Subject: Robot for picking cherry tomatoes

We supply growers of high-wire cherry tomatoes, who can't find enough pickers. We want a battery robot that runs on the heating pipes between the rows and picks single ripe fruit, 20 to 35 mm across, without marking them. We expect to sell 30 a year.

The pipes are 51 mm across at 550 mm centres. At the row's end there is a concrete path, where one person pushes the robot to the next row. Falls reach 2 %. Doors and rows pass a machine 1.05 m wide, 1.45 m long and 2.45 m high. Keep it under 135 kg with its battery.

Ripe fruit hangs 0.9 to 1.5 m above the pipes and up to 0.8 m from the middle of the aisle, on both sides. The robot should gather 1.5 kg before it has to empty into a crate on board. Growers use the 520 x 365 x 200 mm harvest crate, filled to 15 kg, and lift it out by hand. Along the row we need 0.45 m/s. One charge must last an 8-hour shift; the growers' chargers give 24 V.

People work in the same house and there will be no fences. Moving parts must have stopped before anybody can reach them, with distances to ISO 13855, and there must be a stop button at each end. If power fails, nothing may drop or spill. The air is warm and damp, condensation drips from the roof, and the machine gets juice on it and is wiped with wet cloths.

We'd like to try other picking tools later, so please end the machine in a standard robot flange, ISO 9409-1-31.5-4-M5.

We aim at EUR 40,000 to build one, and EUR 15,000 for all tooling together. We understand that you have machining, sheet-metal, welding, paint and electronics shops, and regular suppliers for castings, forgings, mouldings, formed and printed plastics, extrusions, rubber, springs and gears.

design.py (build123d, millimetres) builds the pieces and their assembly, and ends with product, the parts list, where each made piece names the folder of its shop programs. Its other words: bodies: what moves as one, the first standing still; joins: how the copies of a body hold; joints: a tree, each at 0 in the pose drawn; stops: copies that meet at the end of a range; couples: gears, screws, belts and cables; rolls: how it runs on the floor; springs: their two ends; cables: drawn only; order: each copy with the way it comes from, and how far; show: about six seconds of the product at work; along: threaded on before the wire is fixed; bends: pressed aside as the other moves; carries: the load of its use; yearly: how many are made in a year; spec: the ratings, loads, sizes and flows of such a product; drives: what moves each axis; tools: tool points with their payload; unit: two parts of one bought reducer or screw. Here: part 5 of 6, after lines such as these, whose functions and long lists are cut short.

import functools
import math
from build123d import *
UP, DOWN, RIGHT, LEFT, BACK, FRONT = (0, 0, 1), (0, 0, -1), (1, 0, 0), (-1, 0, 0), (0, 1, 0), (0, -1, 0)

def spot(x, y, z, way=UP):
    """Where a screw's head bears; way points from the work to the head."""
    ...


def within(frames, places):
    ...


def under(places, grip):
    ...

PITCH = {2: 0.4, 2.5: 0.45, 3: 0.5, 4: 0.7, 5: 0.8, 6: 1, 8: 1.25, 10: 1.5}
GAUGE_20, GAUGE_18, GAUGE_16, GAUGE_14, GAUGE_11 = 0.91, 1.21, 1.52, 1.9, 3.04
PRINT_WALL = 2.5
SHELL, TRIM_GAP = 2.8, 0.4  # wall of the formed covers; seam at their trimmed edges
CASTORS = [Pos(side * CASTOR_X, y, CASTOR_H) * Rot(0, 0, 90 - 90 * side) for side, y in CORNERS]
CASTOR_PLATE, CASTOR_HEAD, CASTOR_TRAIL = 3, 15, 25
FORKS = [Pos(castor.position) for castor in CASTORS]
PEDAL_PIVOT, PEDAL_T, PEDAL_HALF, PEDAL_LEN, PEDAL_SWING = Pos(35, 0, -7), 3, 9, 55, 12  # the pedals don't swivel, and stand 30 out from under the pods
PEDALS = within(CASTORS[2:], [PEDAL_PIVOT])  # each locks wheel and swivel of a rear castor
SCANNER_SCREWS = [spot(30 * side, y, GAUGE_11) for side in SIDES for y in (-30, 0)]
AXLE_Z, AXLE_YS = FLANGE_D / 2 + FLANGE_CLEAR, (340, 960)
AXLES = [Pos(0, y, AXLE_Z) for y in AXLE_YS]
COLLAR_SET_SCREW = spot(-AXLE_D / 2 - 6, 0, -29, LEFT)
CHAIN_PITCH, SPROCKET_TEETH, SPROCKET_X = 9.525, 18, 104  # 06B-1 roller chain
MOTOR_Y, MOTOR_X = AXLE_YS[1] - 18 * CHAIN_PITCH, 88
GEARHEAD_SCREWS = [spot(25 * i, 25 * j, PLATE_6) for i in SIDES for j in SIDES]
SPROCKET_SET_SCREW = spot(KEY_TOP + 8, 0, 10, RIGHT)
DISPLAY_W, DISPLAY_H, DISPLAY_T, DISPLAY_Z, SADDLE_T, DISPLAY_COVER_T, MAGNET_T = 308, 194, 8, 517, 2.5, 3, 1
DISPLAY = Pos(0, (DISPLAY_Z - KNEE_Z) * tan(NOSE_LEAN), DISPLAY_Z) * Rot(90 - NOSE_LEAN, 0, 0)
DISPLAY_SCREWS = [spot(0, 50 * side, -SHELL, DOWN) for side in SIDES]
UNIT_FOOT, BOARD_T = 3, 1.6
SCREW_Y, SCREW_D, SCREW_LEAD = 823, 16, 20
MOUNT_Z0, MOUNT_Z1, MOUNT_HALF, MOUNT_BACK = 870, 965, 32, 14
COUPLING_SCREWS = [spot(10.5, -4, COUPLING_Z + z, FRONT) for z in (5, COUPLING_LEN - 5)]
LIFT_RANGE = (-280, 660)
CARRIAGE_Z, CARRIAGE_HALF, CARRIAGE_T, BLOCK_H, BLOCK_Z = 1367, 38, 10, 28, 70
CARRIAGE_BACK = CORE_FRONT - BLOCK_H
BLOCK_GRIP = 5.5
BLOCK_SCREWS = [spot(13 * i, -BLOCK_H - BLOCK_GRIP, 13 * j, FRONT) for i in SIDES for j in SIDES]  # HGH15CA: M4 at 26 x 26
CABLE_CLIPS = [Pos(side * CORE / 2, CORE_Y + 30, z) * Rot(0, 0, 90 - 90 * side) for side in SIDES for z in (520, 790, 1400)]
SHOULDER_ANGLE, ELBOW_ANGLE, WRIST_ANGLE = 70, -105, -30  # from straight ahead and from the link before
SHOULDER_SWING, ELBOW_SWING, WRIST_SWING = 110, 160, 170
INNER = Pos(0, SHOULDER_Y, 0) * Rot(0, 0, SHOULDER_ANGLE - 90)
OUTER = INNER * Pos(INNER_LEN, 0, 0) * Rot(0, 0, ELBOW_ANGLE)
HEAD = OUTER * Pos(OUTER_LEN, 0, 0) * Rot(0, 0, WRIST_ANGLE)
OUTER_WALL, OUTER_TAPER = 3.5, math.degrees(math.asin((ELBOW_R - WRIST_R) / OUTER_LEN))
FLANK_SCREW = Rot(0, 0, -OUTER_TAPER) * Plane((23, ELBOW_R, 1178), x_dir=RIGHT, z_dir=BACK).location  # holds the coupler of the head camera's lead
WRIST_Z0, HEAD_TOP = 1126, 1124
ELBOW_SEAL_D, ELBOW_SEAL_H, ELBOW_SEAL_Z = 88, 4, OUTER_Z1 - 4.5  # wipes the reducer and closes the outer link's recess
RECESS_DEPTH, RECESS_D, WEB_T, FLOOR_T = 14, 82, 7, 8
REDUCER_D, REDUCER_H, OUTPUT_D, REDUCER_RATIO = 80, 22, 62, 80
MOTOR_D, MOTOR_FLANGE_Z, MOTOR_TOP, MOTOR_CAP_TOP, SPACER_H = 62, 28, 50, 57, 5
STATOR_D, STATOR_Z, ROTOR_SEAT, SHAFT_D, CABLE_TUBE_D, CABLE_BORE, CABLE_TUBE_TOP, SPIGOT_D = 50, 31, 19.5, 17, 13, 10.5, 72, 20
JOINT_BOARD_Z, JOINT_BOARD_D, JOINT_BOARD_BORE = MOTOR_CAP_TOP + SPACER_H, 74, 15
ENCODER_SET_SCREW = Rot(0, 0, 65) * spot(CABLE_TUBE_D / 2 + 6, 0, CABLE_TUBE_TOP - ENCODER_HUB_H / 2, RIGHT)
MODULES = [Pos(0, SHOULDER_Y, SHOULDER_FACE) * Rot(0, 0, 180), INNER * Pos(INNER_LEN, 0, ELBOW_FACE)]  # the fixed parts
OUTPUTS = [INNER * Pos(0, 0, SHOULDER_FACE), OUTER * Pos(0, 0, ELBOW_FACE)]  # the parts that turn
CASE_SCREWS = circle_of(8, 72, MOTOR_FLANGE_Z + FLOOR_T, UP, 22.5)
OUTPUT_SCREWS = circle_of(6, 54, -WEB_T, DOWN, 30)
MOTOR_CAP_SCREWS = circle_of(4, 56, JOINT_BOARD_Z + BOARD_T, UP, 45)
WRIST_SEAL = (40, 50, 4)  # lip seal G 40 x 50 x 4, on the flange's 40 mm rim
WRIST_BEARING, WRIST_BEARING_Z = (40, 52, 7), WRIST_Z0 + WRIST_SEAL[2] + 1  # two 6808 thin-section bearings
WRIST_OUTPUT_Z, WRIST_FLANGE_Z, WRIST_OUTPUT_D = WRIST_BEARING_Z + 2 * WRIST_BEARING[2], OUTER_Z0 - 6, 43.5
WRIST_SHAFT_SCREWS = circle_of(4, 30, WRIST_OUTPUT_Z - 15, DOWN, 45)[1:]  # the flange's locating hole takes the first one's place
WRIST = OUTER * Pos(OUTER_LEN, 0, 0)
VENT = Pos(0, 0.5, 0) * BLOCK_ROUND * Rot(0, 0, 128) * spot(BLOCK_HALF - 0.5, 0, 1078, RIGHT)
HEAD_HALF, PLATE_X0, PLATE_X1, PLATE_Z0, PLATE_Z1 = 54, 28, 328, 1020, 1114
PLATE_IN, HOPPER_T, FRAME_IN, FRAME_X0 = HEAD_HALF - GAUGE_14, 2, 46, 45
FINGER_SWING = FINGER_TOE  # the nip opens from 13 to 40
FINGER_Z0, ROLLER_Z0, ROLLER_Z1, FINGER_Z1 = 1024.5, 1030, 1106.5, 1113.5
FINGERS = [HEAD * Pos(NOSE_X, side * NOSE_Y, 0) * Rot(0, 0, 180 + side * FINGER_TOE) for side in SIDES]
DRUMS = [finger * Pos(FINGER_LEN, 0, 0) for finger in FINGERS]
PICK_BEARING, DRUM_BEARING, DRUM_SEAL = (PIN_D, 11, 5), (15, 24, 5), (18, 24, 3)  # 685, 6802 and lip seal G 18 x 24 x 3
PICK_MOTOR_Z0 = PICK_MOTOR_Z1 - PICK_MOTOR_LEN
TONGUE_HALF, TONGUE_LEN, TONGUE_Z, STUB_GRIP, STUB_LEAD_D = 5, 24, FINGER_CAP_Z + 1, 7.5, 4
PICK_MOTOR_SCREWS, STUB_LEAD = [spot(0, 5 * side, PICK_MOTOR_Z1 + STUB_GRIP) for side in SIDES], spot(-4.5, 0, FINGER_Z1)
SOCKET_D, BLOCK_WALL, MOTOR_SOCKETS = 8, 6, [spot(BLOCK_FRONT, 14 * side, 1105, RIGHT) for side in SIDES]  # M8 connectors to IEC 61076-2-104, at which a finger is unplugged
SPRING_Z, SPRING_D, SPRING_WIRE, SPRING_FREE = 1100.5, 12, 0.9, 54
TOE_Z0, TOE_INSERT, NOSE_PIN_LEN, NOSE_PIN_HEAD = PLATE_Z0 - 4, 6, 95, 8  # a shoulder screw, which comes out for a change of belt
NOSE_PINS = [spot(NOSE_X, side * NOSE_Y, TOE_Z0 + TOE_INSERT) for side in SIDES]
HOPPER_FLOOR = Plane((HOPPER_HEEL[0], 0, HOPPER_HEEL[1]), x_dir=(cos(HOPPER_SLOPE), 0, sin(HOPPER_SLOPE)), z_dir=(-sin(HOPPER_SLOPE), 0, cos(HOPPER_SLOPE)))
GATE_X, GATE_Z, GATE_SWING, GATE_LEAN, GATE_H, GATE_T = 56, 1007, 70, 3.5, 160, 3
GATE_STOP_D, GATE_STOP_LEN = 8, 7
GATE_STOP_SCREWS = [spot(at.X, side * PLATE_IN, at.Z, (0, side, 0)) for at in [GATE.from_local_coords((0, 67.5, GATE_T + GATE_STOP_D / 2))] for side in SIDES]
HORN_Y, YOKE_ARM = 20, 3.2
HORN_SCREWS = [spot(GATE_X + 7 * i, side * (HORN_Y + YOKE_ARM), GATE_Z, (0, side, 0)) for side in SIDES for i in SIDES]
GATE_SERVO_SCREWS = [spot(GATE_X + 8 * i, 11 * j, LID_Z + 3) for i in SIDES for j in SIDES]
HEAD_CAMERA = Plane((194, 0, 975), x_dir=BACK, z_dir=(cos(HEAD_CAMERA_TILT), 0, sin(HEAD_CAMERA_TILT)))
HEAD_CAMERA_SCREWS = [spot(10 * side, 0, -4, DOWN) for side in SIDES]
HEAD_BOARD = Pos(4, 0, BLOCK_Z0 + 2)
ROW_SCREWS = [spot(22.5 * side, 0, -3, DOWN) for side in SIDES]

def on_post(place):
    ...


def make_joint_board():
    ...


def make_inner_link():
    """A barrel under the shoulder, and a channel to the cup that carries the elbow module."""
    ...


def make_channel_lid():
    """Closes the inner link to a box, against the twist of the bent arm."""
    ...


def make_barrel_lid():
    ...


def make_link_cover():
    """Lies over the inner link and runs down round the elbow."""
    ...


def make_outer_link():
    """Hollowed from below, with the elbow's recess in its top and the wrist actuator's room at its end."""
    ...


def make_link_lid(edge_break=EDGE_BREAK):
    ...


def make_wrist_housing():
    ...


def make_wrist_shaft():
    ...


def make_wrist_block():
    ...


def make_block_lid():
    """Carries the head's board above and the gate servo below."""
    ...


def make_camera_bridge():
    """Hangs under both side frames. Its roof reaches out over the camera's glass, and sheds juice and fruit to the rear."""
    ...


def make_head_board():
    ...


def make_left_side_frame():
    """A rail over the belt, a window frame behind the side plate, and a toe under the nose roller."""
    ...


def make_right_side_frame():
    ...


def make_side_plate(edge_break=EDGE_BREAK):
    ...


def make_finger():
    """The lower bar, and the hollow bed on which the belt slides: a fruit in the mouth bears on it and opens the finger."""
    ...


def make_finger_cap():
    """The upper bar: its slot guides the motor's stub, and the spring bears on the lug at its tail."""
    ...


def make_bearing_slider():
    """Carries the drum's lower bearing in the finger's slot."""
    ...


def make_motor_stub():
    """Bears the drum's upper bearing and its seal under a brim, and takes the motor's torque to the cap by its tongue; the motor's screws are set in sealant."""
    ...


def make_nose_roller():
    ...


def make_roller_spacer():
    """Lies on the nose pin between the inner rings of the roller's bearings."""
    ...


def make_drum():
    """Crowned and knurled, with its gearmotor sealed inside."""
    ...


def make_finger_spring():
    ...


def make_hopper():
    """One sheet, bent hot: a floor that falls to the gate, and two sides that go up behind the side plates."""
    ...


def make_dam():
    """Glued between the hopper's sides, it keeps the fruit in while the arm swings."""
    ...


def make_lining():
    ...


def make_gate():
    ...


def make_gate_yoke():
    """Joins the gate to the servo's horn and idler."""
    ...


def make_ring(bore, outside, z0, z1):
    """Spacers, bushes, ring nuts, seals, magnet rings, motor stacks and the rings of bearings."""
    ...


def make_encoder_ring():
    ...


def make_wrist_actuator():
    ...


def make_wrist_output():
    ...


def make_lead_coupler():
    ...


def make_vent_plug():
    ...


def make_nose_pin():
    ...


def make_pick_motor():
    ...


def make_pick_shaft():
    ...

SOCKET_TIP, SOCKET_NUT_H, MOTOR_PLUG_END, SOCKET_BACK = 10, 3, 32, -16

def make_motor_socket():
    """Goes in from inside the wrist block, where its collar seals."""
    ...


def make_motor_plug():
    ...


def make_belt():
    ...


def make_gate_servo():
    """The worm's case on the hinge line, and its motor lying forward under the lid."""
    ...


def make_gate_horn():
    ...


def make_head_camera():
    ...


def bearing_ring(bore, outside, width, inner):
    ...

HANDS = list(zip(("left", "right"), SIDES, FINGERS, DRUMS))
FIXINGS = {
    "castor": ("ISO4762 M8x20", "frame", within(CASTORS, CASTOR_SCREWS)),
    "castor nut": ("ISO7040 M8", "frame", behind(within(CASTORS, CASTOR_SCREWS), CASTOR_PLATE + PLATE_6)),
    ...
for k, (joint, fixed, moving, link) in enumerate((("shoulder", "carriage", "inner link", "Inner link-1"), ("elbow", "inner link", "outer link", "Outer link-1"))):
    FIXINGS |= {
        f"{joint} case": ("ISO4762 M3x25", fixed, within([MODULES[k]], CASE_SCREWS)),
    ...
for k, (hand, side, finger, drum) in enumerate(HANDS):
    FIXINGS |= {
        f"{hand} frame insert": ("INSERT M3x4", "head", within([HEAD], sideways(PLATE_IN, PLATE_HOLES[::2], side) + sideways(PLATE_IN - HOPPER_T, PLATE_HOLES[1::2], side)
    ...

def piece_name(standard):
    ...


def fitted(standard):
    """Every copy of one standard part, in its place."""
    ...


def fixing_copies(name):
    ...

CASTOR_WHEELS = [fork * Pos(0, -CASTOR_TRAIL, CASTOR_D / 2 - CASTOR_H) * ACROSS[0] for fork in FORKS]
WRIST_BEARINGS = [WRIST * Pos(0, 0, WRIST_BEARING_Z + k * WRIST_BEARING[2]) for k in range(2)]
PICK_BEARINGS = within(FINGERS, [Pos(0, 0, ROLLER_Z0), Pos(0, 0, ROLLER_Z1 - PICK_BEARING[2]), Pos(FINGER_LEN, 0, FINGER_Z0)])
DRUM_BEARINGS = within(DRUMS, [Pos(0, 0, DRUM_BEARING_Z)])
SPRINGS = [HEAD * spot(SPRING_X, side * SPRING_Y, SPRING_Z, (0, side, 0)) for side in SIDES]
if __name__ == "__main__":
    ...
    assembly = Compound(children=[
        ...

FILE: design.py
        *[at * make_encoder_ring() for at in OUTPUTS],  # Output encoder ring
        *[at * make_ring(3.2, 6, 0, SPACER_H) for at in under(within(MODULES, MOTOR_CAP_SCREWS), BOARD_T + SPACER_H)],  # Spacer
        *[at * Pos(0, 0, JOINT_BOARD_Z) * make_joint_board() for at in MODULES],  # Joint board
        INNER * make_inner_link(),  # Inner link-1
        INNER * make_barrel_lid(),  # Barrel lid-1
        INNER * make_channel_lid(),  # Channel lid-1
        INNER * make_link_cover(),  # Link cover-1
        OUTER * make_outer_link(),  # Outer link-1
        OUTER * make_ring(REDUCER_D - 0.2, ELBOW_SEAL_D + 0.2, ELBOW_SEAL_Z, ELBOW_SEAL_Z + ELBOW_SEAL_H),  # Elbow seal-1
        OUTER * make_link_lid(),  # Link lid-1
        OUTER * FLANK_SCREW * make_lead_coupler(),  # Lead coupler-1
        WRIST * make_wrist_housing(),  # Wrist housing-1
        WRIST * make_wrist_actuator(),  # Wrist actuator-1
        HEAD * make_wrist_output(),  # Wrist output-1
        *[at * bearing_ring(*WRIST_BEARING, True) for at in WRIST_BEARINGS],  # Wrist bearing inner
        *[at * bearing_ring(*WRIST_BEARING, False) for at in WRIST_BEARINGS],  # Wrist bearing outer
        HEAD * make_wrist_shaft(),  # Wrist shaft-1
        HEAD * make_ring(9.4, 11.04, HEAD_TOP + 4, WRIST_OUTPUT_Z + 2),  # Wrist bush-1
        WRIST * make_ring(WRIST_SEAL[0] - 0.2, WRIST_SEAL[1] + 0.2, WRIST_Z0, WRIST_Z0 + WRIST_SEAL[2]),  # Wrist seal-1
        HEAD * make_wrist_block(),  # Wrist block-1
        HEAD * VENT * make_vent_plug(),  # Vent plug-1
        *[HEAD * at * make_motor_socket() for at in MOTOR_SOCKETS],  # Motor socket
        *[HEAD * at * make_ring(SOCKET_D, 12, 0, SOCKET_NUT_H) for at in MOTOR_SOCKETS],  # Socket nut
        *[HEAD * at * make_motor_plug() for at in MOTOR_SOCKETS],  # Motor plug
        HEAD * make_block_lid(),  # Block lid-1
        HEAD * HEAD_BOARD * make_head_board(),  # Head board-1
        HEAD * make_camera_bridge(),  # Camera bridge-1
        HEAD * HEAD_CAMERA.location * make_head_camera(),  # Head camera-1
        HEAD * make_left_side_frame(),  # Left side frame-1
        HEAD * make_right_side_frame(),  # Right side frame-1
        *[HEAD * Pos(0, y, 0) * make_side_plate() for y in (HEAD_HALF, -PLATE_IN)],  # Side plate
        *[at * make_finger() for at in FINGERS],  # Finger
        *[at * make_finger_cap() for at in FINGERS],  # Finger cap
        *[HEAD * at * make_nose_pin() for at in NOSE_PINS],  # Nose pin
        *[at * make_nose_roller() for at in FINGERS],  # Nose roller
        *[at * make_drum() for at in DRUMS],  # Drum
        *[at * make_bearing_slider() for at in DRUMS],  # Bearing slider
        *[at * make_motor_stub() for at in DRUMS],  # Motor stub
        *[at * bearing_ring(*DRUM_BEARING, True) for at in DRUM_BEARINGS],  # Drum bearing inner
        *[at * bearing_ring(*DRUM_BEARING, False) for at in DRUM_BEARINGS],  # Drum bearing outer
        *[at * make_ring(DRUM_SEAL[0] - 0.2, DRUM_SEAL[1] + 0.2, ROLLER_Z1 - DRUM_SEAL[2], ROLLER_Z1) for at in DRUMS],  # Drum seal
        *[at * make_pick_motor() for at in DRUMS],  # Belt motor
        *[at * make_pick_shaft() for at in DRUMS],  # Belt motor shaft
        *[at * make_roller_spacer() for at in FINGERS],  # Roller spacer
        *[at * bearing_ring(*PICK_BEARING, True) for at in PICK_BEARINGS],  # Belt bearing inner
        *[at * bearing_ring(*PICK_BEARING, False) for at in PICK_BEARINGS],  # Belt bearing outer
        *[at * make_belt() for at in FINGERS],  # Belt
        *[at * make_finger_spring() for at in SPRINGS],  # Finger spring
        HEAD * make_hopper(),  # Hopper-1
        HEAD * make_dam(),  # Dam-1
        *[HEAD * at * make_ring(3, GATE_STOP_D, -GATE_STOP_LEN, 0) for at in under(GATE_STOP_SCREWS, HOPPER_T)],  # Gate stop
        HEAD * HOPPER_FLOOR.offset(HOPPER_T).location * make_lining(),  # Lining-1
        HEAD * make_gate_servo(),  # Gate servo-1
        HEAD * make_gate_horn(),  # Gate horn-1
        HEAD * make_gate_yoke(),  # Gate yoke-1
        HEAD * make_gate(),  # Gate-1
        *fitted("ISO4762 M2.5x6"),  # Cap screw M2.5x6
        *fitted("ISO4762 M2.5x8"),  # Cap screw M2.5x8
        *fitted("ISO4762 M2.5x12"),  # Cap screw M2.5x12
        *fitted("ISO4762 M3x6"),  # Cap screw M3x6
        *fitted("ISO4762 M3x8"),  # Cap screw M3x8
        *fitted("ISO4762 M3x10"),  # Cap screw M3x10
        *fitted("ISO4762 M3x12"),  # Cap screw M3x12
        *fitted("ISO4762 M3x16"),  # Cap screw M3x16
        *fitted("ISO4762 M3x20"),  # Cap screw M3x20
        *fitted("ISO4762 M3x25"),  # Cap screw M3x25
        *fitted("ISO4762 M3x30"),  # Cap screw M3x30
        *fitted("ISO4762 M4x8"),  # Cap screw M4x8
        *fitted("ISO4762 M4x10"),  # Cap screw M4x10
        *fitted("ISO4762 M4x12"),  # Cap screw M4x12
        *fitted("ISO4762 M4x16"),  # Cap screw M4x16
        *fitted("ISO4762 M4x20"),  # Cap screw M4x20
        *fitted("ISO4762 M5x16"),  # Cap screw M5x16
        *fitted("ISO4762 M5x20"),  # Cap screw M5x20
        *fitted("ISO4762 M6x12"),  # Cap screw M6x12
        *fitted("ISO4762 M6x16"),  # Cap screw M6x16
        *fitted("ISO4762 M6x20"),  # Cap screw M6x20
        *fitted("ISO4762 M6x25"),  # Cap screw M6x25
        *fitted("ISO4762 M8x20"),  # Cap screw M8x20
        *fitted("ISO4762 M8x25"),  # Cap screw M8x25
        *fitted("ISO4762 M8x35"),  # Cap screw M8x35
        *fitted("ISO4762 M10x25"),  # Cap screw M10x25
        *fitted("ISO7380 M3x8"),  # Button screw M3x8
        *fitted("ISO7380 M4x8"),  # Button screw M4x8
        *fitted("ISO7380 M4x10"),  # Button screw M4x10
        *fitted("ISO7380 M4x12"),  # Button screw M4x12
        *fitted("ISO7380 M5x8"),  # Button screw M5x8
        *fitted("ISO7380 M5x10"),  # Button screw M5x10
        *fitted("ISO7380 M6x20"),  # Button screw M6x20
        *fitted("ISO4026 M3x6"),  # Set screw M3x6
        *fitted("ISO4026 M3x8"),  # Set screw M3x8
        *fitted("ISO4026 M5x8"),  # Set screw M5x8
        *fitted("ISO4026 M5x10"),  # Set screw M5x10
        *fitted("ISO4026 M6x6"),  # Set screw M6x6
        *fitted("ISO7040 M8"),  # Lock nut M8
        *fitted("CLINCH M3"),  # Clinch nut M3
        *fitted("CLINCH M4"),  # Clinch nut M4
        *fitted("CLINCH M5"),  # Clinch nut M5
        *fitted("STANDOFF M3x10"),  # Standoff M3x10
        *fitted("INSERT M3x4"),  # Insert M3x4
        *fitted("INSERT M4x6"),  # Insert M4x6
        *fitted("ISO2338 3x10"),  # Dowel 3x10
        *fitted("ISO2338 4x12"),  # Dowel 4x12
        *fitted("ISO2338 5x10"),  # Dowel 5x10
        *fitted("ISO2338 6x16"),  # Dowel 6x16
        *fitted("ISO8734 3x8"),  # Stop pin 3x8
        *fitted("ISO8734 8x28"),  # Stop pin 8x28
        *fitted("ISO8734 10x55"),  # Stop pin 10x55
    ])


# ================================================================ product
def made(name, material, finish):
    return {name: {"folder": name.lower().replace(" ", "_"), "material": material, "finish": finish}}


def bought(what, **pieces):
    """The pieces of one bought unit: (finish, material, grams) and its threads."""
    return {name.replace("_", " "): {"bought": what, "finish": row[0], "material": row[1], "grams": row[2], **({"threads": row[3]} if len(row) > 3 else {})} for name, row in pieces.items()}


def point(frame, x=0, y=0, z=0):
    return [round(number, 3) for number in (frame * Pos(x, y, z)).position]


def toward(frame, way):
    return [round(b - a, 4) for a, b in zip(point(frame), (frame * Pos(*way)).position)]


def tapped(places, size, depth, start=0):
    return [{"male": False, "d": size, "pitch": PITCH[size], "from": point(place, z=-start), "to": point(place, z=-start - depth)} for place in places]


def neck(size, male=True):
    return [{"male": male, "d": size, "pitch": 1 if size > 8 else 0.75, "from": [0, 0, 0 if male else -PRINT_WALL], "to": [0, 0, -14 if male else -PRINT_WALL - 5]}]


def socket_thread(male, z0, z1):
    return [{"male": male, "d": SOCKET_D, "pitch": 1, "from": [0, 0, z0], "to": [0, 0, z1]}]


def standard_part(standard):
    kind, sizes = standard.split()
    if kind == "ISO8734":
        d, length = map(float, sizes.split("x"))
        return {"bought": f"hardened stainless dowel pin ISO 8734 C1, {d:g} x {length:g}", "finish": "stainless steel", "material": "stainless steel", "grams": round(0.0078 * math.pi / 4 * d ** 2 * length, 1)}
    return {"bought": standard, "finish": "blackened steel" if standard.startswith("ISO7380 M5") else "brass" if kind == "INSERT" else "stainless steel"}


def copies(name, *numbers):
    return [f"{name}-{number}" for number in numbers]


def each(number, *names):
    return [f"{name}-{number}" for name in names]


STEEL, STAINLESS, SHEET, ALLOY, ACETAL = "mild steel S235", "stainless steel 304", "aluminium 5052-H32", "aluminium 6061-T6", "acetal (POM)"
BODY_GREY, MAST_GREY, ARM_GREY, BLACK, FRAME_BLACK, TEAL = "#3c414c paint", "#7d8896 paint", "#3d4246 paint", "#17181b paint", "#1c1c1e paint", "#12988c plastic"
PIECES = {}

for group in [
    *[made(name, STEEL, FRAME_BLACK) for name in ("Cross member", "Frame rail", "Mast beam", "End cap", "Castor pad", "Hanger", "Mast plate", "Gusset", "Motor plate", "Chain shroud", "Apron", "Battery tray",
                                                  "Scanner arm")],
    made("Axle", STAINLESS, "stainless steel"), made("Axle spacer", STAINLESS, "stainless steel"), made("Rail roller", ALLOY, "aluminium"), made("Tyre", "TPU", "#2a2a2a plastic"),
    *[made(name, SHEET, "aluminium") for name in ("Chain guard", "Battery clamp", "Hood", "Drip roof", "Cover bracket", "Pod ledge", "Channel lid")],
    *[made(name, SHEET, BLACK) for name in ("Front bulkhead", "Tail bulkhead", "Barrel lid", "Side plate")],
    *[made(name, SHEET, BODY_GREY) for name in ("Deck", "Body side")], made("Link lid", SHEET, ARM_GREY),
    *[made(name, SHEET, MAST_GREY) for name in ("Right mast cover", "Left mast cover")],
    made("Crate shelf", STAINLESS, "stainless steel"), made("Crate stop", STAINLESS, "stainless steel"), made("Slot strip", STAINLESS, BLACK), made("Cheek", STAINLESS, BLACK),
    *[made(name, "foam", "black rubber") for name in ("Hood gasket", "Roof gasket", "Rim gasket", "Clamp pad")],
    made("Nose", "ASA", "#3c414c plastic"), made("Tail", "ASA", "#3c414c plastic"), made("Rim", "ASA", "#5c626c plastic"),
    made("Right pod", "ASA", "#121316 plastic"), made("Left pod", "ASA", "#121316 plastic"), made("Display cover", "ABS", "#272d3b plastic"),
    made("Button recess", "PA12", "#8ea4ab paint"), *[made(name, "PA12", "black plastic") for name in ("Display saddle", "Cable duct", "Camera bridge")],
    *[made(name, "PA12", MAST_GREY) for name in ("Mast cap", "Right collar", "Left collar")], made("Link cover", "PA12", ARM_GREY),
    *[made(name, "aluminium 6063-T6", "aluminium") for name in ("Mast post", "Mast core")], made("Splice plate", SHEET, "aluminium"),
    *[made(name, ALLOY, "aluminium") for name in ("Screw mount", "Top plate", "Carriage plate", "Nut block", "Motor cap", "Cable tube", "Wrist shaft", "Drum", "Motor stub", "Bearing slider")],
    *[made(name, ALLOY, BLACK) for name in ("Shoulder housing", "Inner link", "Motor housing")],
    *[made(name, ALLOY, ARM_GREY) for name in ("Outer link", "Wrist housing")], made("Wrist block", ALLOY, "#6d7075 paint"), made("Rotor shaft", "stainless steel 303", "stainless steel"),
    *[made(name, "PA12", "#6d7075 plastic") for name in ("Block lid", "Left side frame", "Right side frame", "Gate yoke")],
    made("Finger", "PA12", TEAL), made("Finger cap", "PA12", TEAL), made("Nose roller", ACETAL, "white plastic"),
    made("Roller spacer", STAINLESS, "stainless steel"), made("Finger spring", STAINLESS, "stainless steel"), made("Lining", "foam", "#3a3d4a rubber"),
    *[made(name, "PET", "#55585e plastic") for name in ("Hopper", "Dam", "Gate")],
    *[made(name, "FR4", "green") for name in ("Motion board", "Joint board", "Head board")],
    bought("set of four swivel castors, nylon wheel 80 x 56, 150 kg, two with a total brake that locks wheel and swivel by a latching pedal on the plate",
           Castor_plate=("zinc steel", "steel", 345), Castor_fork=("zinc steel", "steel", 350), Castor_wheel=("white plastic", "PA6", 280), Castor_pedal=("blackened steel", "steel", 40)),
    bought("sealed flange bearing unit UCFL204-12", Flange_bearing=("dark grey paint", "cast iron", 380), Bearing_insert=("steel", "bearing steel", 100, tapped([COLLAR_SET_SCREW], 6, 5, 1))),
    bought("parallel key 3/16 x 1 inch", Key=("steel", "steel C45", 4)),
    bought("sprocket 06B-1, 18 teeth, bore 3/4 inch", Sprocket=("blackened steel", "steel C45", 245, tapped([SPROCKET_SET_SCREW], 5, 9, -1.3))),
    bought("roller chain 06B-1, 54 links, stainless", Chain=("stainless steel", "stainless steel", 210)),
    bought("brushless geared motor 24 V 200 W, 30:1, with spring brake and encoder",
           Travel_gearmotor=("dark grey paint", "aluminium", 3850, tapped([spot(place.position.X, place.position.Y, 0) for place in GEARHEAD_SCREWS], 6, 16)), Travel_shaft=("steel", "steel", 145)),
    bought("safety laser scanner 24 V 6 W, 80 x 80 x 95, IP65, 270 degrees, protective field to 5 m, with two safety outputs and a warning output",
           Safety_scanner=("#2b2d31 paint", "aluminium", 500, tapped(SCANNER_SCREWS, 5, 9, GAUGE_11))),
    bought("lithium iron phosphate battery 24 V 80 Ah in a sealed IP65 case, with management board, protection and thermistor", Battery=("#27313d plastic", "ABS", 18700)),
    bought("harvest crate 520 x 365 x 200", Crate=("#141416 plastic", "PP", 1200)),
    bought("edge grommet 40 for 2 mm sheet", Bulkhead_grommet=("black rubber", "rubber EPDM", 5)), bought("edge grommet 40 for 1.5 mm sheet", Grommet=("black rubber", "rubber EPDM", 5)),
    bought("edge grommet 40 for 5 mm plate", Plate_grommet=("black rubber", "rubber EPDM", 6)),
    bought("slit sealing bush 4 x 14 x 8", Display_bush=("black rubber", "rubber EPDM", 1.4)),
    bought("fanless computer with graphics processor and four GMSL camera ports, 12 V 50 W with its cameras", Computer=("dark grey paint", "aluminium", 1400)),
    bought("wireless router 12 V 5 W", Router=("aluminium", "aluminium", 130)),
    bought("servo driver 24 V 15 A, 30 A peak, CAN, with brake output", Servo_driver=("black paint", "aluminium", 330)),
    bought("isolated converter 24 V to 12 V 8 A and 5 V 3 A", Converter=("aluminium", "aluminium", 180)),
    bought("configurable safety relay 24 V with input extension: 28 safe inputs, restart interlock, contactor monitoring, four safe outputs with off-delay, four signal outputs",
           Safety_relay=("yellow plastic", "PC", 340)),
    bought("relay module 24 V with two force-guided changeover contacts 6 A and coil diodes", Brake_relay=("grey plastic", "PA6", 60)),
    bought("contactor 24 V coil, 50 A, with mirror contact", Contactor=("grey plastic", "PBT", 260)),
    bought("fuse holder with 40 A main fuse and 15 A charging fuse", Fuse_holder=("black plastic", "PBT", 60)),
    bought("distribution block 80 A, two poles, with branch fuses", Terminal_block=("grey plastic", "PA6", 110)),
    bought("shunt regulator for a 24 V drive rail, cuts in at 31 V, with braking resistor: 100 W on a metal panel, 800 W peak", Shunt_regulator=("aluminium", "aluminium", 280)),
    bought("reflex proximity sensor 24 V, IP67", Sensor=("#e07818 plastic", "PBT", 25)),
    bought("status lamp 24 V, 8 mm", Status_lamp=("chrome", "brass", 5, neck(8))),
    bought("lit push button 22 mm, 24 V", Reset_button=("#19a070 plastic", "PC", 28, neck(22))),
    bought("key switch 16 mm, 24 V, three positions, two poles", Key_switch=("#4a4e52 paint", "brass", 30, neck(16))),
    bought("battery isolator switch 22 mm, 63 A", Isolator=("black plastic", "PA6", 70, neck(22))),
    bought("charging socket 16 mm, 15 A, with cap", Charge_socket=("black plastic", "PA6", 20, neck(16))),
    bought("emergency stop button 22 mm, two break contacts", Stop_button=("#c42a1c plastic", "PC", 45, neck(22))),
    bought("yellow legend ring 44 for a stop button", Stop_ring=("#e8b030 plastic", "PC", 1)),
    *[bought(f"ring nut M{size} of a panel control", **{f"Ring_nut_M{size}": ("black plastic", "PA6", 2, neck(size, False))}) for size in (8, 16, 22)],
    bought("self-adhesive neodymium magnet strip 12 x 1", Magnet_strip=("dark grey rubber", "neodymium magnet", 19)),
    bought("touch display 13.3 inch, 5 V 6 W, with steel bezel", Display=("black paint", "steel", 720, tapped(DISPLAY_SCREWS, 4, 7, SHELL + SADDLE_T))),
    bought("linear guide HGR15, 1170 long, with two blocks HGH15CA", Guide_rail=("steel", "bearing steel", 1690), Guide_block=("steel", "bearing steel", 180, tapped(BLOCK_SCREWS, 4, 5, BLOCK_GRIP))),
    bought("ball screw 16 x 20 with flanged nut, ends machined", Ball_screw=("steel", "bearing steel", 1800), Ball_nut=("steel", "bearing steel", 230)),
    bought("fixed support unit FK12, angular-contact bearing pair with lock nut", Screw_support=("blackened steel", "steel", 200), Support_sleeve=("steel", "bearing steel", 60)),
    bought("clamping disc coupling 30 x 41, bores 14 and 10", Coupling=("aluminium", "aluminium", 60, tapped(COUPLING_SCREWS, 3, 9, 4.5))),
    bought("servo motor 24 V 200 W, 60 flange, with spring brake and multi-turn encoder", Lift_servo=("black paint", "aluminium", 1280), Servo_shaft=("steel", "steel", 72)),
    # The lift's buffers are hard, so that the carriage stands before its cheeks reach the end of the mast's slot
    bought("polyurethane buffer 12 x 20 with M4 stud, 95 Shore A", Buffer=("black rubber", "TPU", 4, [{"male": True, "d": 4, "pitch": 0.7, "from": [0, 0, 0], "to": [0, 0, -8]}])),
    bought("bow handle 20 x 250 with two-hole flanges", Handle=("black paint", "aluminium", 340)),
    {f"{hand.title()} slot brush": {"bought": f"strip brush 4 x 5.5 with nylon bristles 20 long, {hand} side", "finish": "black plastic", "material": "PA6", "grams": 80, "flexible": True}
     for hand in ("right", "left")},
    bought("polyurethane buffer sleeve 10 x 20 x 30, 90 Shore A", Shoulder_stop_sleeve=("black rubber", "TPU", 9)),
    bought("polyurethane buffer sleeve 8 x 16 x 12, 90 Shore A", Elbow_stop_sleeve=("#d9d4c4 rubber", "TPU", 2)),
    bought("end bracket of an energy chain 10 x 15", Chain_end=("black plastic", "PA6", 9)), bought("self-adhesive cable clip", Cable_clip=("black plastic", "PA6", 3)),
    bought("cable bush 3 x 6.5 x 7", Lead_bush=("black rubber", "silicone", 0.3)), bought("cable bush 9.4 x 11 x 17", Wrist_bush=("black rubber", "silicone", 0.5)),
    bought("colour and depth camera 90 x 25 x 25, GMSL, 12 V 3.5 W over its coaxial lead", Row_camera=("#2b2d31 paint", "aluminium", 75, tapped(ROW_SCREWS, 3, 4, 3))),
    bought("close-range colour and depth camera 42 x 42 x 23, GMSL, 12 V 2 W over its coaxial lead", Head_camera=("black paint", "aluminium", 60, tapped(HEAD_CAMERA_SCREWS, 3, 6, 4))),
    bought("passive coaxial junction, one three-way socket to three MMCX sockets", Camera_hub=("black paint", "aluminium", 30)),
    bought("MMCX coaxial coupler in a holder with M3 thread", Lead_coupler=("black plastic", "PBT", 4, tapped([Pos()], 3, 5.5, OUTER_WALL))),
    bought("membrane vent plug M6 with seal, IP67", Vent_plug=("stainless steel", "stainless steel", 3, [{"male": True, "d": 6, "pitch": PITCH[6], "from": [0, 0, 0], "to": [0, 0, -6]}])),
    bought("LED bar lamp 24 V 3 W", Row_lamp=("white plastic", "aluminium", 35, tapped(ROW_SCREWS, 3, 4, 3))),
    bought("strain wave reducer size 17, 80:1, hollow, with sealed crossed roller bearing", Reducer_case=("blackened steel", "steel", 250, tapped(CASE_SCREWS, 3, 12, FLOOR_T + MOTOR_FLANGE_Z - REDUCER_H)),
           Reducer_output=("steel", "steel", 170, tapped(OUTPUT_SCREWS, 4, 11, WEB_T)), Wave_generator=("steel", "steel", 50)),
    bought("X-ring seal 59.92 x 3.53", Joint_seal=("black rubber", "rubber NBR", 2)), bought("lip seal G 40 x 50 x 4", Wrist_seal=("black rubber", "rubber NBR", 4)),
    bought("lip seal 80 x 88 x 4, without spring", Elbow_seal=("black rubber", "rubber NBR", 7)), bought("lip seal G 18 x 24 x 3", Drum_seal=("black rubber", "rubber NBR", 1)),
    bought("frameless brushless motor 50 x 16, 24 V 100 W, 0.45 Nm", Shoulder_stator=("copper", "electrical steel", 110), Shoulder_rotor=("steel", "steel", 45)),
    bought("frameless brushless motor 50 x 11, 24 V 60 W, 0.22 Nm", Elbow_stator=("copper", "electrical steel", 75), Elbow_rotor=("steel", "steel", 30)),
    bought("axial nonius encoder ring 17 x 34.5, 32 and 31 pole pairs, on a steel disc", Rotor_encoder_ring=("dark grey plastic", "steel", 14)),
    bought("axial nonius encoder ring 13 x 34.5, 32 and 31 pole pairs, on a steel hub", Output_encoder_ring=("dark grey plastic", "steel", 24, tapped([ENCODER_SET_SCREW], 3, 5.7))),
    bought("spacer 3.2 x 6 x 5", Spacer=("brass", "brass", 1)), bought("spacer 4.5 x 8 x 2", Hood_spacer=("brass", "brass", 0.6)),
    bought("hollow-shaft servo actuator 24 V 30 W, 36:1 planetary, with driver and absolute encoder", Wrist_actuator=("black paint", "aluminium", 300),
           Wrist_output=("steel", "steel", 60, tapped(WRIST_SHAFT_SCREWS, 3, 6.5, 15))),
    bought("thin-section ball bearing 6808-2RS, 40 x 52 x 7", Wrist_bearing_inner=("steel", "bearing steel", 13), Wrist_bearing_outer=("steel", "bearing steel", 20)),
    *[{f"{name} bearing {race}": {"bought": f"BEARING {number}"} for race in ("inner", "outer")} for name, number in (("Top", 6000), ("Rotor", 6803))],
    # The fingers' bearings are stainless, with contact seals and food-grade grease
    *[{f"{name} bearing {race}": {"bought": f"BEARING {number}", "finish": "stainless steel", "material": "stainless steel"} for race in ("inner", "outer")}
      for name, number in (("Belt", 685), ("Drum", 6802))],
    bought("M8 panel socket, six poles, 1.5 A, keyed, IP67, with leads to a JST PH plug", Motor_socket=("chrome", "brass", 7, socket_thread(True, -BLOCK_WALL, SOCKET_TIP))),
    bought("knurled ring nut M8 x 1 of a panel socket", Socket_nut=("chrome", "brass", 1.5, socket_thread(False, 0, SOCKET_NUT_H))),
    bought("M8 cable plug, six poles, 1.5 A, keyed, IP67, with knurled ring", Motor_plug=("black plastic", "PA6", 4, socket_thread(False, SOCKET_NUT_H + 1, SOCKET_TIP))),
    bought("geared motor 22 mm, 24 V 10 W, 20:1, with Hall sensor and rear flange", Belt_motor=("steel", "steel", 95, tapped(PICK_MOTOR_SCREWS, 2.5, 6, STUB_GRIP)), Belt_motor_shaft=("steel", "stainless steel", 5)),
    # At 40 N the knurled drum passes 36 N when wet, more than the motor's peak. To change a belt: plug and spring out, draw screws slack, nose pin out, and the finger comes forward.
    bought("endless flat belt 75 x 1, 326 long, food-grade silicone on a woven polyester back", Belt=("#12988c rubber", "silicone", 30)),
    bought("precision shoulder screw 5 x 95 with M4 thread, stainless",
           Nose_pin=("stainless steel", "stainless steel", 16, [{"male": True, "d": 4, "pitch": PITCH[4], "from": [0, 0, 0], "to": [0, 0, -TOE_INSERT]}])),
    bought("round spacer 8 x 7, tapped M3", Gate_stop=("black plastic", "PA6", 0.4, tapped([Pos()], 3, GATE_STOP_LEN))),
    bought("sealed worm-geared servo 24 V 1.5 Nm, 0.8 A at stall, self-locking to 3 Nm without power, with horn, idler and position sensor",
           Gate_servo=("black paint", "aluminium", 170, tapped(GATE_SERVO_SCREWS, 2.5, 7, 3)),
           Gate_horn=("aluminium", "aluminium", 12, tapped(HORN_SCREWS, 2.5, 2.9, YOKE_ARM))),
    {piece_name(row[0]): standard_part(row[0]) for row in FIXINGS.values()},
]:
    PIECES |= group

MODULE_FIXED = ("Reducer case", "Motor housing", "Motor cap", "Lead bush", "Joint board")
MODULE_ROTOR = ("Wave generator", "Rotor shaft", "Rotor encoder ring")
MODULE_OUTPUT = ("Reducer output", "Joint seal", "Cable tube", "Output encoder ring")
BODIES = {
    "frame": ["Cross member-1"],
    "front axle": ["Axle-1", *[copy for name in ("Bearing insert", "Axle spacer", "Rail roller", "Tyre", "Key") for copy in copies(name, 1, 2)]],
    "rear axle": ["Axle-2", "Sprocket-1", "Key-5", *[copy for name in ("Bearing insert", "Axle spacer", "Rail roller", "Tyre", "Key") for copy in copies(name, 3, 4)]],
    "travel shaft": ["Travel shaft-1", "Sprocket-2", "Key-6"],
    **{f"fork {k}": [f"Castor fork-{k}"] for k in (1, 2, 3, 4)},
    **{f"castor {k}": [f"Castor wheel-{k}"] for k in (1, 2, 3, 4)},
    **{f"pedal {k}": [f"Castor pedal-{k}"] for k in (1, 2)},
    "lift screw": each(1, "Ball screw", "Support sleeve", "Top bearing inner", "Coupling", "Servo shaft"),
    "carriage": [*each(1, "Carriage plate", "Nut block", "Ball nut", "Shoulder housing", "Cable duct", "Camera hub", "Right collar", "Left collar", "Shoulder stator", *MODULE_FIXED), "Chain end-2",
                 *copies("Guide block", 1, 2, 3, 4), *copies("Spacer", 1, 2, 3, 4), *[copy for name in ("Cheek", "Shoulder stop sleeve", "Row camera", "Row lamp", "Rotor bearing outer") for copy in copies(name, 1, 2)]],
    "shoulder rotor": [*each(1, "Shoulder rotor", *MODULE_ROTOR), *copies("Rotor bearing inner", 1, 2)],
    "inner link": [*each(1, "Inner link", "Barrel lid", "Channel lid", "Link cover", "Elbow stator", "Elbow stop sleeve", *MODULE_OUTPUT), *each(2, *MODULE_FIXED), "Cable clip-7",
                   *copies("Spacer", 5, 6, 7, 8), *copies("Rotor bearing outer", 3, 4)],
    "elbow rotor": ["Elbow rotor-1", *each(2, *MODULE_ROTOR), *copies("Rotor bearing inner", 3, 4)],
    "outer link": [*each(1, "Outer link", "Link lid", "Elbow seal", "Lead coupler", "Wrist housing", "Wrist seal", "Wrist actuator"), *each(2, "Elbow stop sleeve", *MODULE_OUTPUT), "Cable clip-8",
                   *copies("Wrist bearing outer", 1, 2)],
    "head": [*each(1, "Wrist block", "Vent plug", "Wrist output", "Wrist shaft", "Wrist bush", "Block lid", "Head board", "Camera bridge", "Head camera", "Left side frame", "Right side frame",
                   "Hopper", "Dam", "Lining", "Gate servo"), "Lead bush-3",
             *[copy for name in ("Wrist bearing inner", "Side plate", "Finger spring", "Nose pin", "Gate stop", "Motor socket", "Socket nut", "Motor plug") for copy in copies(name, 1, 2)]],
    "display cover": ["Display cover-1", *copies("Magnet strip", 1, 2)],
    "gate": each(1, "Gate", "Gate yoke", "Gate horn"),
}
for k, (hand, *_) in enumerate(HANDS):
    BODIES |= {
        f"{hand} finger": [*each(k + 1, "Finger", "Finger cap", "Roller spacer", "Bearing slider", "Motor stub", "Drum bearing inner", "Belt motor", "Belt"), f"Lead bush-{k + 4}",
                           *copies("Belt bearing inner", 3 * k + 1, 3 * k + 2), f"Belt bearing outer-{3 * k + 3}"],
        f"{hand} drum": [*each(k + 1, "Drum", "Belt motor shaft", "Drum bearing outer", "Drum seal"), f"Belt bearing inner-{3 * k + 3}"],
        f"{hand} roller": [f"Nose roller-{k + 1}", *copies("Belt bearing outer", 3 * k + 1, 3 * k + 2)],
    }
for name, row in FIXINGS.items():
    BODIES[row[1]] += fixing_copies(name)

JOINS = [
    # MAG fillet welds
    *[[f"Frame rail-{rail}", other, "weld"] for rail in (1, 2) for other in ("Cross member-1", "Cross member-2", "Mast beam-1", "Mast plate-1", "Battery tray-1", f"Hanger-{rail}", f"Hanger-{rail + 2}")],
    *[[f"Cross member-{(k + 1) // 2}", f"{name}-{k}", "weld"] for k in (1, 2, 3, 4) for name in ("End cap", "Castor pad")],
    *[[f"Cross member-{k}", f"Apron-{k}", "weld"] for k in (1, 2)], ["Motor plate-1", "Mast beam-1", "weld"], *[[f"Frame rail-{k}", f"Scanner arm-{k}", "weld"] for k in (1, 2)],
    *[[copy, "Mast plate-1", "weld"] for copy in each(1, "Gusset", "Motor plate", "Chain shroud")],
    # TIG tacks
    *[[stop, "Crate shelf-1", "weld"] for stop in copies("Crate stop", 1, 2)],
    # Self-adhesive
    *[[f"Clamp pad-{k}", f"Battery clamp-{k}", "glue"] for k in (1, 2)], ["Hood gasket-1", "Tail bulkhead-1", "glue"], ["Lining-1", "Hopper-1", "glue"],
    ["Roof gasket-1", "Front bulkhead-1", "glue"], *[[f"Rim gasket-{k}", f"Rim-{k}", "glue"] for k in (1, 2)],
    *[[f"Cable clip-{k + 1}", host, "glue"] for k, host in enumerate(["Mast post-1" if on_post(clip) else "Mast core-1" for clip in CABLE_CLIPS] + each(1, "Inner link", "Outer link"))],
    *[[strip, "Display cover-1", "glue"] for strip in copies("Magnet strip", 1, 2)],
    # Bonded
    *[[f"Tyre-{k}", f"Rail roller-{k}", "glue"] for k in (1, 2, 3, 4)], ["Button recess-1", "Nose-1", "glue"], ["Button recess-2", "Tail-1", "glue"],
    ["Dam-1", "Hopper-1", "glue"], *[[brush, "Slot strip-1", "glue"] for brush in each(1, "Right slot brush", "Left slot brush")],
    # Laid in, snapped and clamped
    ["Crate-1", "Crate shelf-1", "rests"], ["Plate grommet-1", "Mast plate-1", "snap"], ["Display bush-1", "Nose-1", "press"],
    *[[f"Bulkhead grommet-{k + 1}", host, "snap"] for k, host in enumerate(("Front bulkhead-1", "Tail bulkhead-1", "Tail bulkhead-1"))],
    *[[f"Grommet-{k + 1}", host, "snap"] for k, host in enumerate(("Deck-1", "Deck-1", "Hood-1"))],
    ["Coupling-1", "Ball screw-1", "clamp"], ["Coupling-1", "Servo shaft-1", "clamp"],
    ["Support sleeve-1", "Ball screw-1", "press"],  # the unit's inner rings and collars, which its lock nut clamps to the screw's shoulder
    ["Top bearing inner-1", "Ball screw-1", "press"],  # its outer ring floats, for the aluminium core grows more than the screw
    # Joint modules: "glue" is retaining compound; the X-rings are stretched on and squeezed by 15 % between link and reducer; seals are drawn without their lips
    *[join for k, motor in ((1, "Shoulder"), (2, "Elbow")) for join in (
        [f"{motor} stator-1", f"Motor housing-{k}", "glue"], [f"{motor} rotor-1", f"Rotor shaft-{k}", "glue"], [f"Wave generator-{k}", f"Rotor shaft-{k}", "glue"],
        [f"Rotor encoder ring-{k}", f"Rotor shaft-{k}", "glue"], [f"Cable tube-{k}", f"Reducer output-{k}", "glue"], [f"Joint seal-{k}", f"Reducer output-{k}", "press"],
        [f"Rotor bearing inner-{2 * k - 1}", f"Rotor shaft-{k}", "press"], [f"Rotor bearing inner-{2 * k}", f"Rotor shaft-{k}", "press"],
        [f"Rotor bearing outer-{2 * k - 1}", f"Motor housing-{k}", "press"], [f"Rotor bearing outer-{2 * k}", f"Motor cap-{k}", "glue"], [f"Lead bush-{k}", f"Motor cap-{k}", "press"],
        [f"Wrist bearing inner-{k}", "Wrist shaft-1", "press"], [f"Wrist bearing outer-{k}", "Wrist housing-1", "press"])],
    ["Wrist seal-1", "Wrist housing-1", "press"], ["Wrist bush-1", "Wrist shaft-1", "press"], ["Lead bush-3", "Wrist block-1", "press"], ["Elbow seal-1", "Outer link-1", "press"],
    *[[f"{joint} stop sleeve-{k + 1}", pin, "press"] for joint, pins in (("Shoulder", fixing_copies("shoulder stop")), ("Elbow", fixing_copies("inner stop") + fixing_copies("outer stop")))
      for k, pin in enumerate(pins)],
    *[[f"Belt bearing outer-{3 * k + n}", f"Nose roller-{k + 1}", "press"] for k in (0, 1) for n in (1, 2)],
    *[join for k in (1, 2) for join in (
        [f"Belt bearing inner-{3 * k}", f"Drum-{k}", "press"], [f"Belt bearing outer-{3 * k}", f"Bearing slider-{k}", "glue"], [f"Drum bearing inner-{k}", f"Motor stub-{k}", "press"],
        [f"Drum bearing outer-{k}", f"Drum-{k}", "glue"], [f"Drum seal-{k}", f"Drum-{k}", "press"], [f"Lead bush-{k + 3}", f"Motor stub-{k}", "press"])],
    # Pins, clinch nuts and standoffs are pressed in; the inserts are melted in
    *[[copy, row[3], "press"] for name, row in FIXINGS.items() if len(row) > 3 for copy in fixing_copies(name)],
]


def hinge(name, on, moves, at, axis, **more):
    return {"name": name, "type": "hinge", "on": on, "moves": moves, "at": at, "axis": list(axis), **more}


def swing(limit, angle):
    return [-limit - angle, limit - angle]


def locked(number, *names):
    """The parts of a rear castor that its brake holds together."""
    return {"holds_by": each(number, *names)} if number > len(CASTORS) - len(PEDALS) else {}


# The controller lowers the lift right down only with the arm out in the row or the hopper over the crate, folds the elbow right in only with the head
# turned back, and keeps the head clear of mast and handle; "after" gives one such pose of each
REACHED_OUT = {"shoulder": 90 - SHOULDER_ANGLE, "elbow": -ELBOW_ANGLE, "wrist": -WRIST_ANGLE}
HEAD_TUCKED = {"shoulder": -SHOULDER_ANGLE, "wrist": WRIST_SWING - WRIST_ANGLE}
JOINTS = [
    hinge("travel", "frame", "travel shaft", [SPROCKET_X, MOTOR_Y, AXLE_Z], RIGHT),
    *[hinge(f"{end} axle", "frame", f"{end} axle", point(axle), RIGHT) for end, axle in zip(("front", "rear"), AXLES)],
    *[hinge(f"swivel {k + 1}", "frame", f"fork {k + 1}", point(fork, z=-CASTOR_HEAD), UP, **locked(k + 1, "Castor fork", "Castor plate")) for k, fork in enumerate(FORKS)],
    *[hinge(f"castor {k + 1}", f"fork {k + 1}", f"castor {k + 1}", point(wheel), RIGHT, **locked(k + 1, "Castor wheel", "Castor fork")) for k, wheel in enumerate(CASTOR_WHEELS)],
    *[hinge(f"castor brake {k + 1}", "frame", f"pedal {k + 1}", point(pedal), toward(pedal, BACK), range=[0, PEDAL_SWING], holds_by=[f"Castor pedal-{k + 1}", f"Castor plate-{k + 3}"])
      for k, pedal in enumerate(PEDALS)],
    {"name": "lift", "type": "slide", "on": "frame", "moves": "carriage", "at": [0, CARRIAGE_BACK, CARRIAGE_Z], "axis": list(UP), "range": list(LIFT_RANGE), "after": REACHED_OUT},
    {"name": "display cover", "type": "slide", "on": "frame", "moves": "display cover", "at": point(DISPLAY), "axis": toward(DISPLAY, UP), "range": [0, 60], "loose": True,
     "holds_by": ["Magnet strip-1", "Display-1"]},
    hinge("lift screw", "frame", "lift screw", [0, SCREW_Y, MOUNT_Z1], UP),
    hinge("shoulder", "carriage", "inner link", point(MODULES[0]), UP, range=swing(SHOULDER_SWING, SHOULDER_ANGLE)),
    hinge("shoulder rotor", "carriage", "shoulder rotor", point(MODULES[0], z=STATOR_Z), UP),
    hinge("elbow", "inner link", "outer link", point(MODULES[1]), UP, range=swing(ELBOW_SWING, ELBOW_ANGLE), after=HEAD_TUCKED),
    hinge("elbow rotor", "inner link", "elbow rotor", point(MODULES[1], z=STATOR_Z), UP),
    hinge("wrist", "outer link", "head", point(WRIST, z=WRIST_BEARING_Z), UP, range=swing(WRIST_SWING, WRIST_ANGLE)),
    hinge("gate", "head", "gate", point(HEAD, GATE_X, 0, GATE_Z), toward(HEAD, BACK), range=[0, GATE_SWING], holds_by=["Gate horn-1", "Gate servo-1"]),  # a full hopper asks 0.65 Nm
    *[joint for hand, side, finger, drum in HANDS for joint in (
        hinge(f"{hand} finger", "head", f"{hand} finger", point(finger, z=SPRING_Z), (0, 0, -side), range=[0, FINGER_SWING]),
        hinge(f"{hand} belt", f"{hand} finger", f"{hand} drum", point(drum, z=PICK_MOTOR_Z0), (0, 0, -side)),
        hinge(f"{hand} roller", f"{hand} finger", f"{hand} roller", point(finger, z=PICK_MOTOR_Z0), (0, 0, -side)))],
]


# ---------------------------------------------------------------- order of assembly
def put(names, way=None, travel=100):
    names = [names] if isinstance(names, str) else list(names)
    return [{"put": names, **({"from": list(way), "travel": travel} if way else {})}]


def led(names, *moves):
    return [{"put": [names] if isinstance(names, str) else list(names), "path": [list(move) for move in moves]}]


def fix(*names, turn=1, travel=0):
    """Each fixing goes in along its own axis; turn=-1 from the other end."""
    steps = []
    for name in names:
        standard, _, places, *_ = FIXINGS[name]
        ways = {}
        for copy, place in zip(fixing_copies(name), places):
            ways.setdefault(tuple(toward(place, (0, 0, turn))), []).append(copy)
        length = float(standard.split("x")[1]) if "x" in standard else 2
        steps += [step for way, some in ways.items() for step in put(some, way, travel or length + 6)]
    return steps


def aside(name, *steps):
    return [{"group": name, "steps": [step for some in steps for step in some]}]


def both(name, travel, first=1):
    return put(f"{name}-{first}", RIGHT, travel) + put(f"{name}-{first + 1}", LEFT, travel)


def bearing(name, k):
    return [f"{name} bearing inner-{k}", f"{name} bearing outer-{k}"]


def axle_steps(k, end):
    steps = put(f"Axle-{k}") + (put("Key-5", UP, 20) + put("Sprocket-1", RIGHT, 240) + fix("axle sprocket") if end == "rear" else [])
    for n, way in ((2 * k - 1, RIGHT), (2 * k, LEFT)):
        steps += put(each(n, "Flange bearing", "Bearing insert"), way, 160) + put(f"Axle spacer-{n}", way, 130) + put(f"Key-{n}", UP, 20) + put(f"Rail roller-{n}", way, 110) + put(f"Tyre-{n}", way, 80)
    return aside(f"{end} axle", steps, fix(f"{end} collar", f"{end} roller")) + put(f"@{end} axle", DOWN, 200)


def controls(k, middle, small):
    out, back = (FRONT, BACK) if k == 1 else (BACK, FRONT)
    return (put(f"Button recess-{k}", back, 350) + put(f"Stop ring-{k}", out, 30) + put([f"Status lamp-{k}", middle, small, f"Stop button-{k}"], out, 70)
            + put([f"Ring nut M8-{k}", f"Ring nut M16-{k}", *copies("Ring nut M22", 2 * k - 1, 2 * k)], back, 60))


def module_steps(k, joint):
    motor = joint.title()
    return (aside(f"{joint} rotor", put(f"Rotor shaft-{k}"), put(f"{motor} rotor-1", UP, 40), put(bearing("Rotor", 2 * k), UP, 20))
            + aside(f"{joint} reducer", put(each(k, "Reducer case", "Reducer output", "Wave generator")), put(f"Joint seal-{k}", DOWN, 20))
            + aside(f"{joint} module", put(f"Motor housing-{k}"), put(bearing("Rotor", 2 * k - 1), UP, 40), put(f"{motor} stator-1", UP, 30), put(f"@{joint} rotor", UP, 60),
                    put(f"Motor cap-{k}", UP, 20), put(f"Lead bush-{k}", UP, 15), put(f"Rotor encoder ring-{k}", UP, 15), put(f"@{joint} reducer", DOWN, 30), put(f"Cable tube-{k}", DOWN, 90)))


def board_steps(k, joint):
    return put(copies("Spacer", *range(4 * k - 3, 4 * k + 1)), UP, 40) + put(f"Joint board-{k}", UP, 40) + fix(f"{joint} cap") + put(f"Output encoder ring-{k}", UP, 20) + fix(f"{joint} encoder")


def finger_steps(k, hand):
    n = 3 * k - 2
    return (aside(f"{hand} roller", put(f"Nose roller-{k}"), put(bearing("Belt", n), DOWN, 15), put(f"Roller spacer-{k}", UP, 80), put(bearing("Belt", n + 1), UP, 15))
            + aside(f"{hand} slider", put(f"Bearing slider-{k}"), put(bearing("Belt", n + 2), DOWN, 15))
            + aside(f"{hand} motor", put(f"Motor stub-{k}"), put(f"Drum seal-{k}", DOWN, 15), put(bearing("Drum", k), DOWN, 15), put(each(k, "Belt motor", "Belt motor shaft"), DOWN, 20),
                    fix(f"{hand} motor"), put(f"Lead bush-{k + 3}", UP, 15))
            + aside(f"{hand} drum", put(f"Drum-{k}"), put(f"@{hand} slider", DOWN, 15), put(f"@{hand} motor", UP, 85), fix(f"{hand} drum"))
            + aside(f"{hand} finger", put(f"Finger-{k}"), fix(f"{hand} finger insert"), put(f"@{hand} drum", UP, 90), put(f"@{hand} roller", UP, 90),
                    put(f"Belt-{k}", UP, 90), put(f"Finger cap-{k}", UP, 30), fix(f"{hand} finger", f"{hand} low draw", f"{hand} high draw")))


PORT_SIDE, STARBOARD, AHEAD = toward(HEAD, BACK), toward(HEAD, FRONT), toward(HEAD, RIGHT)
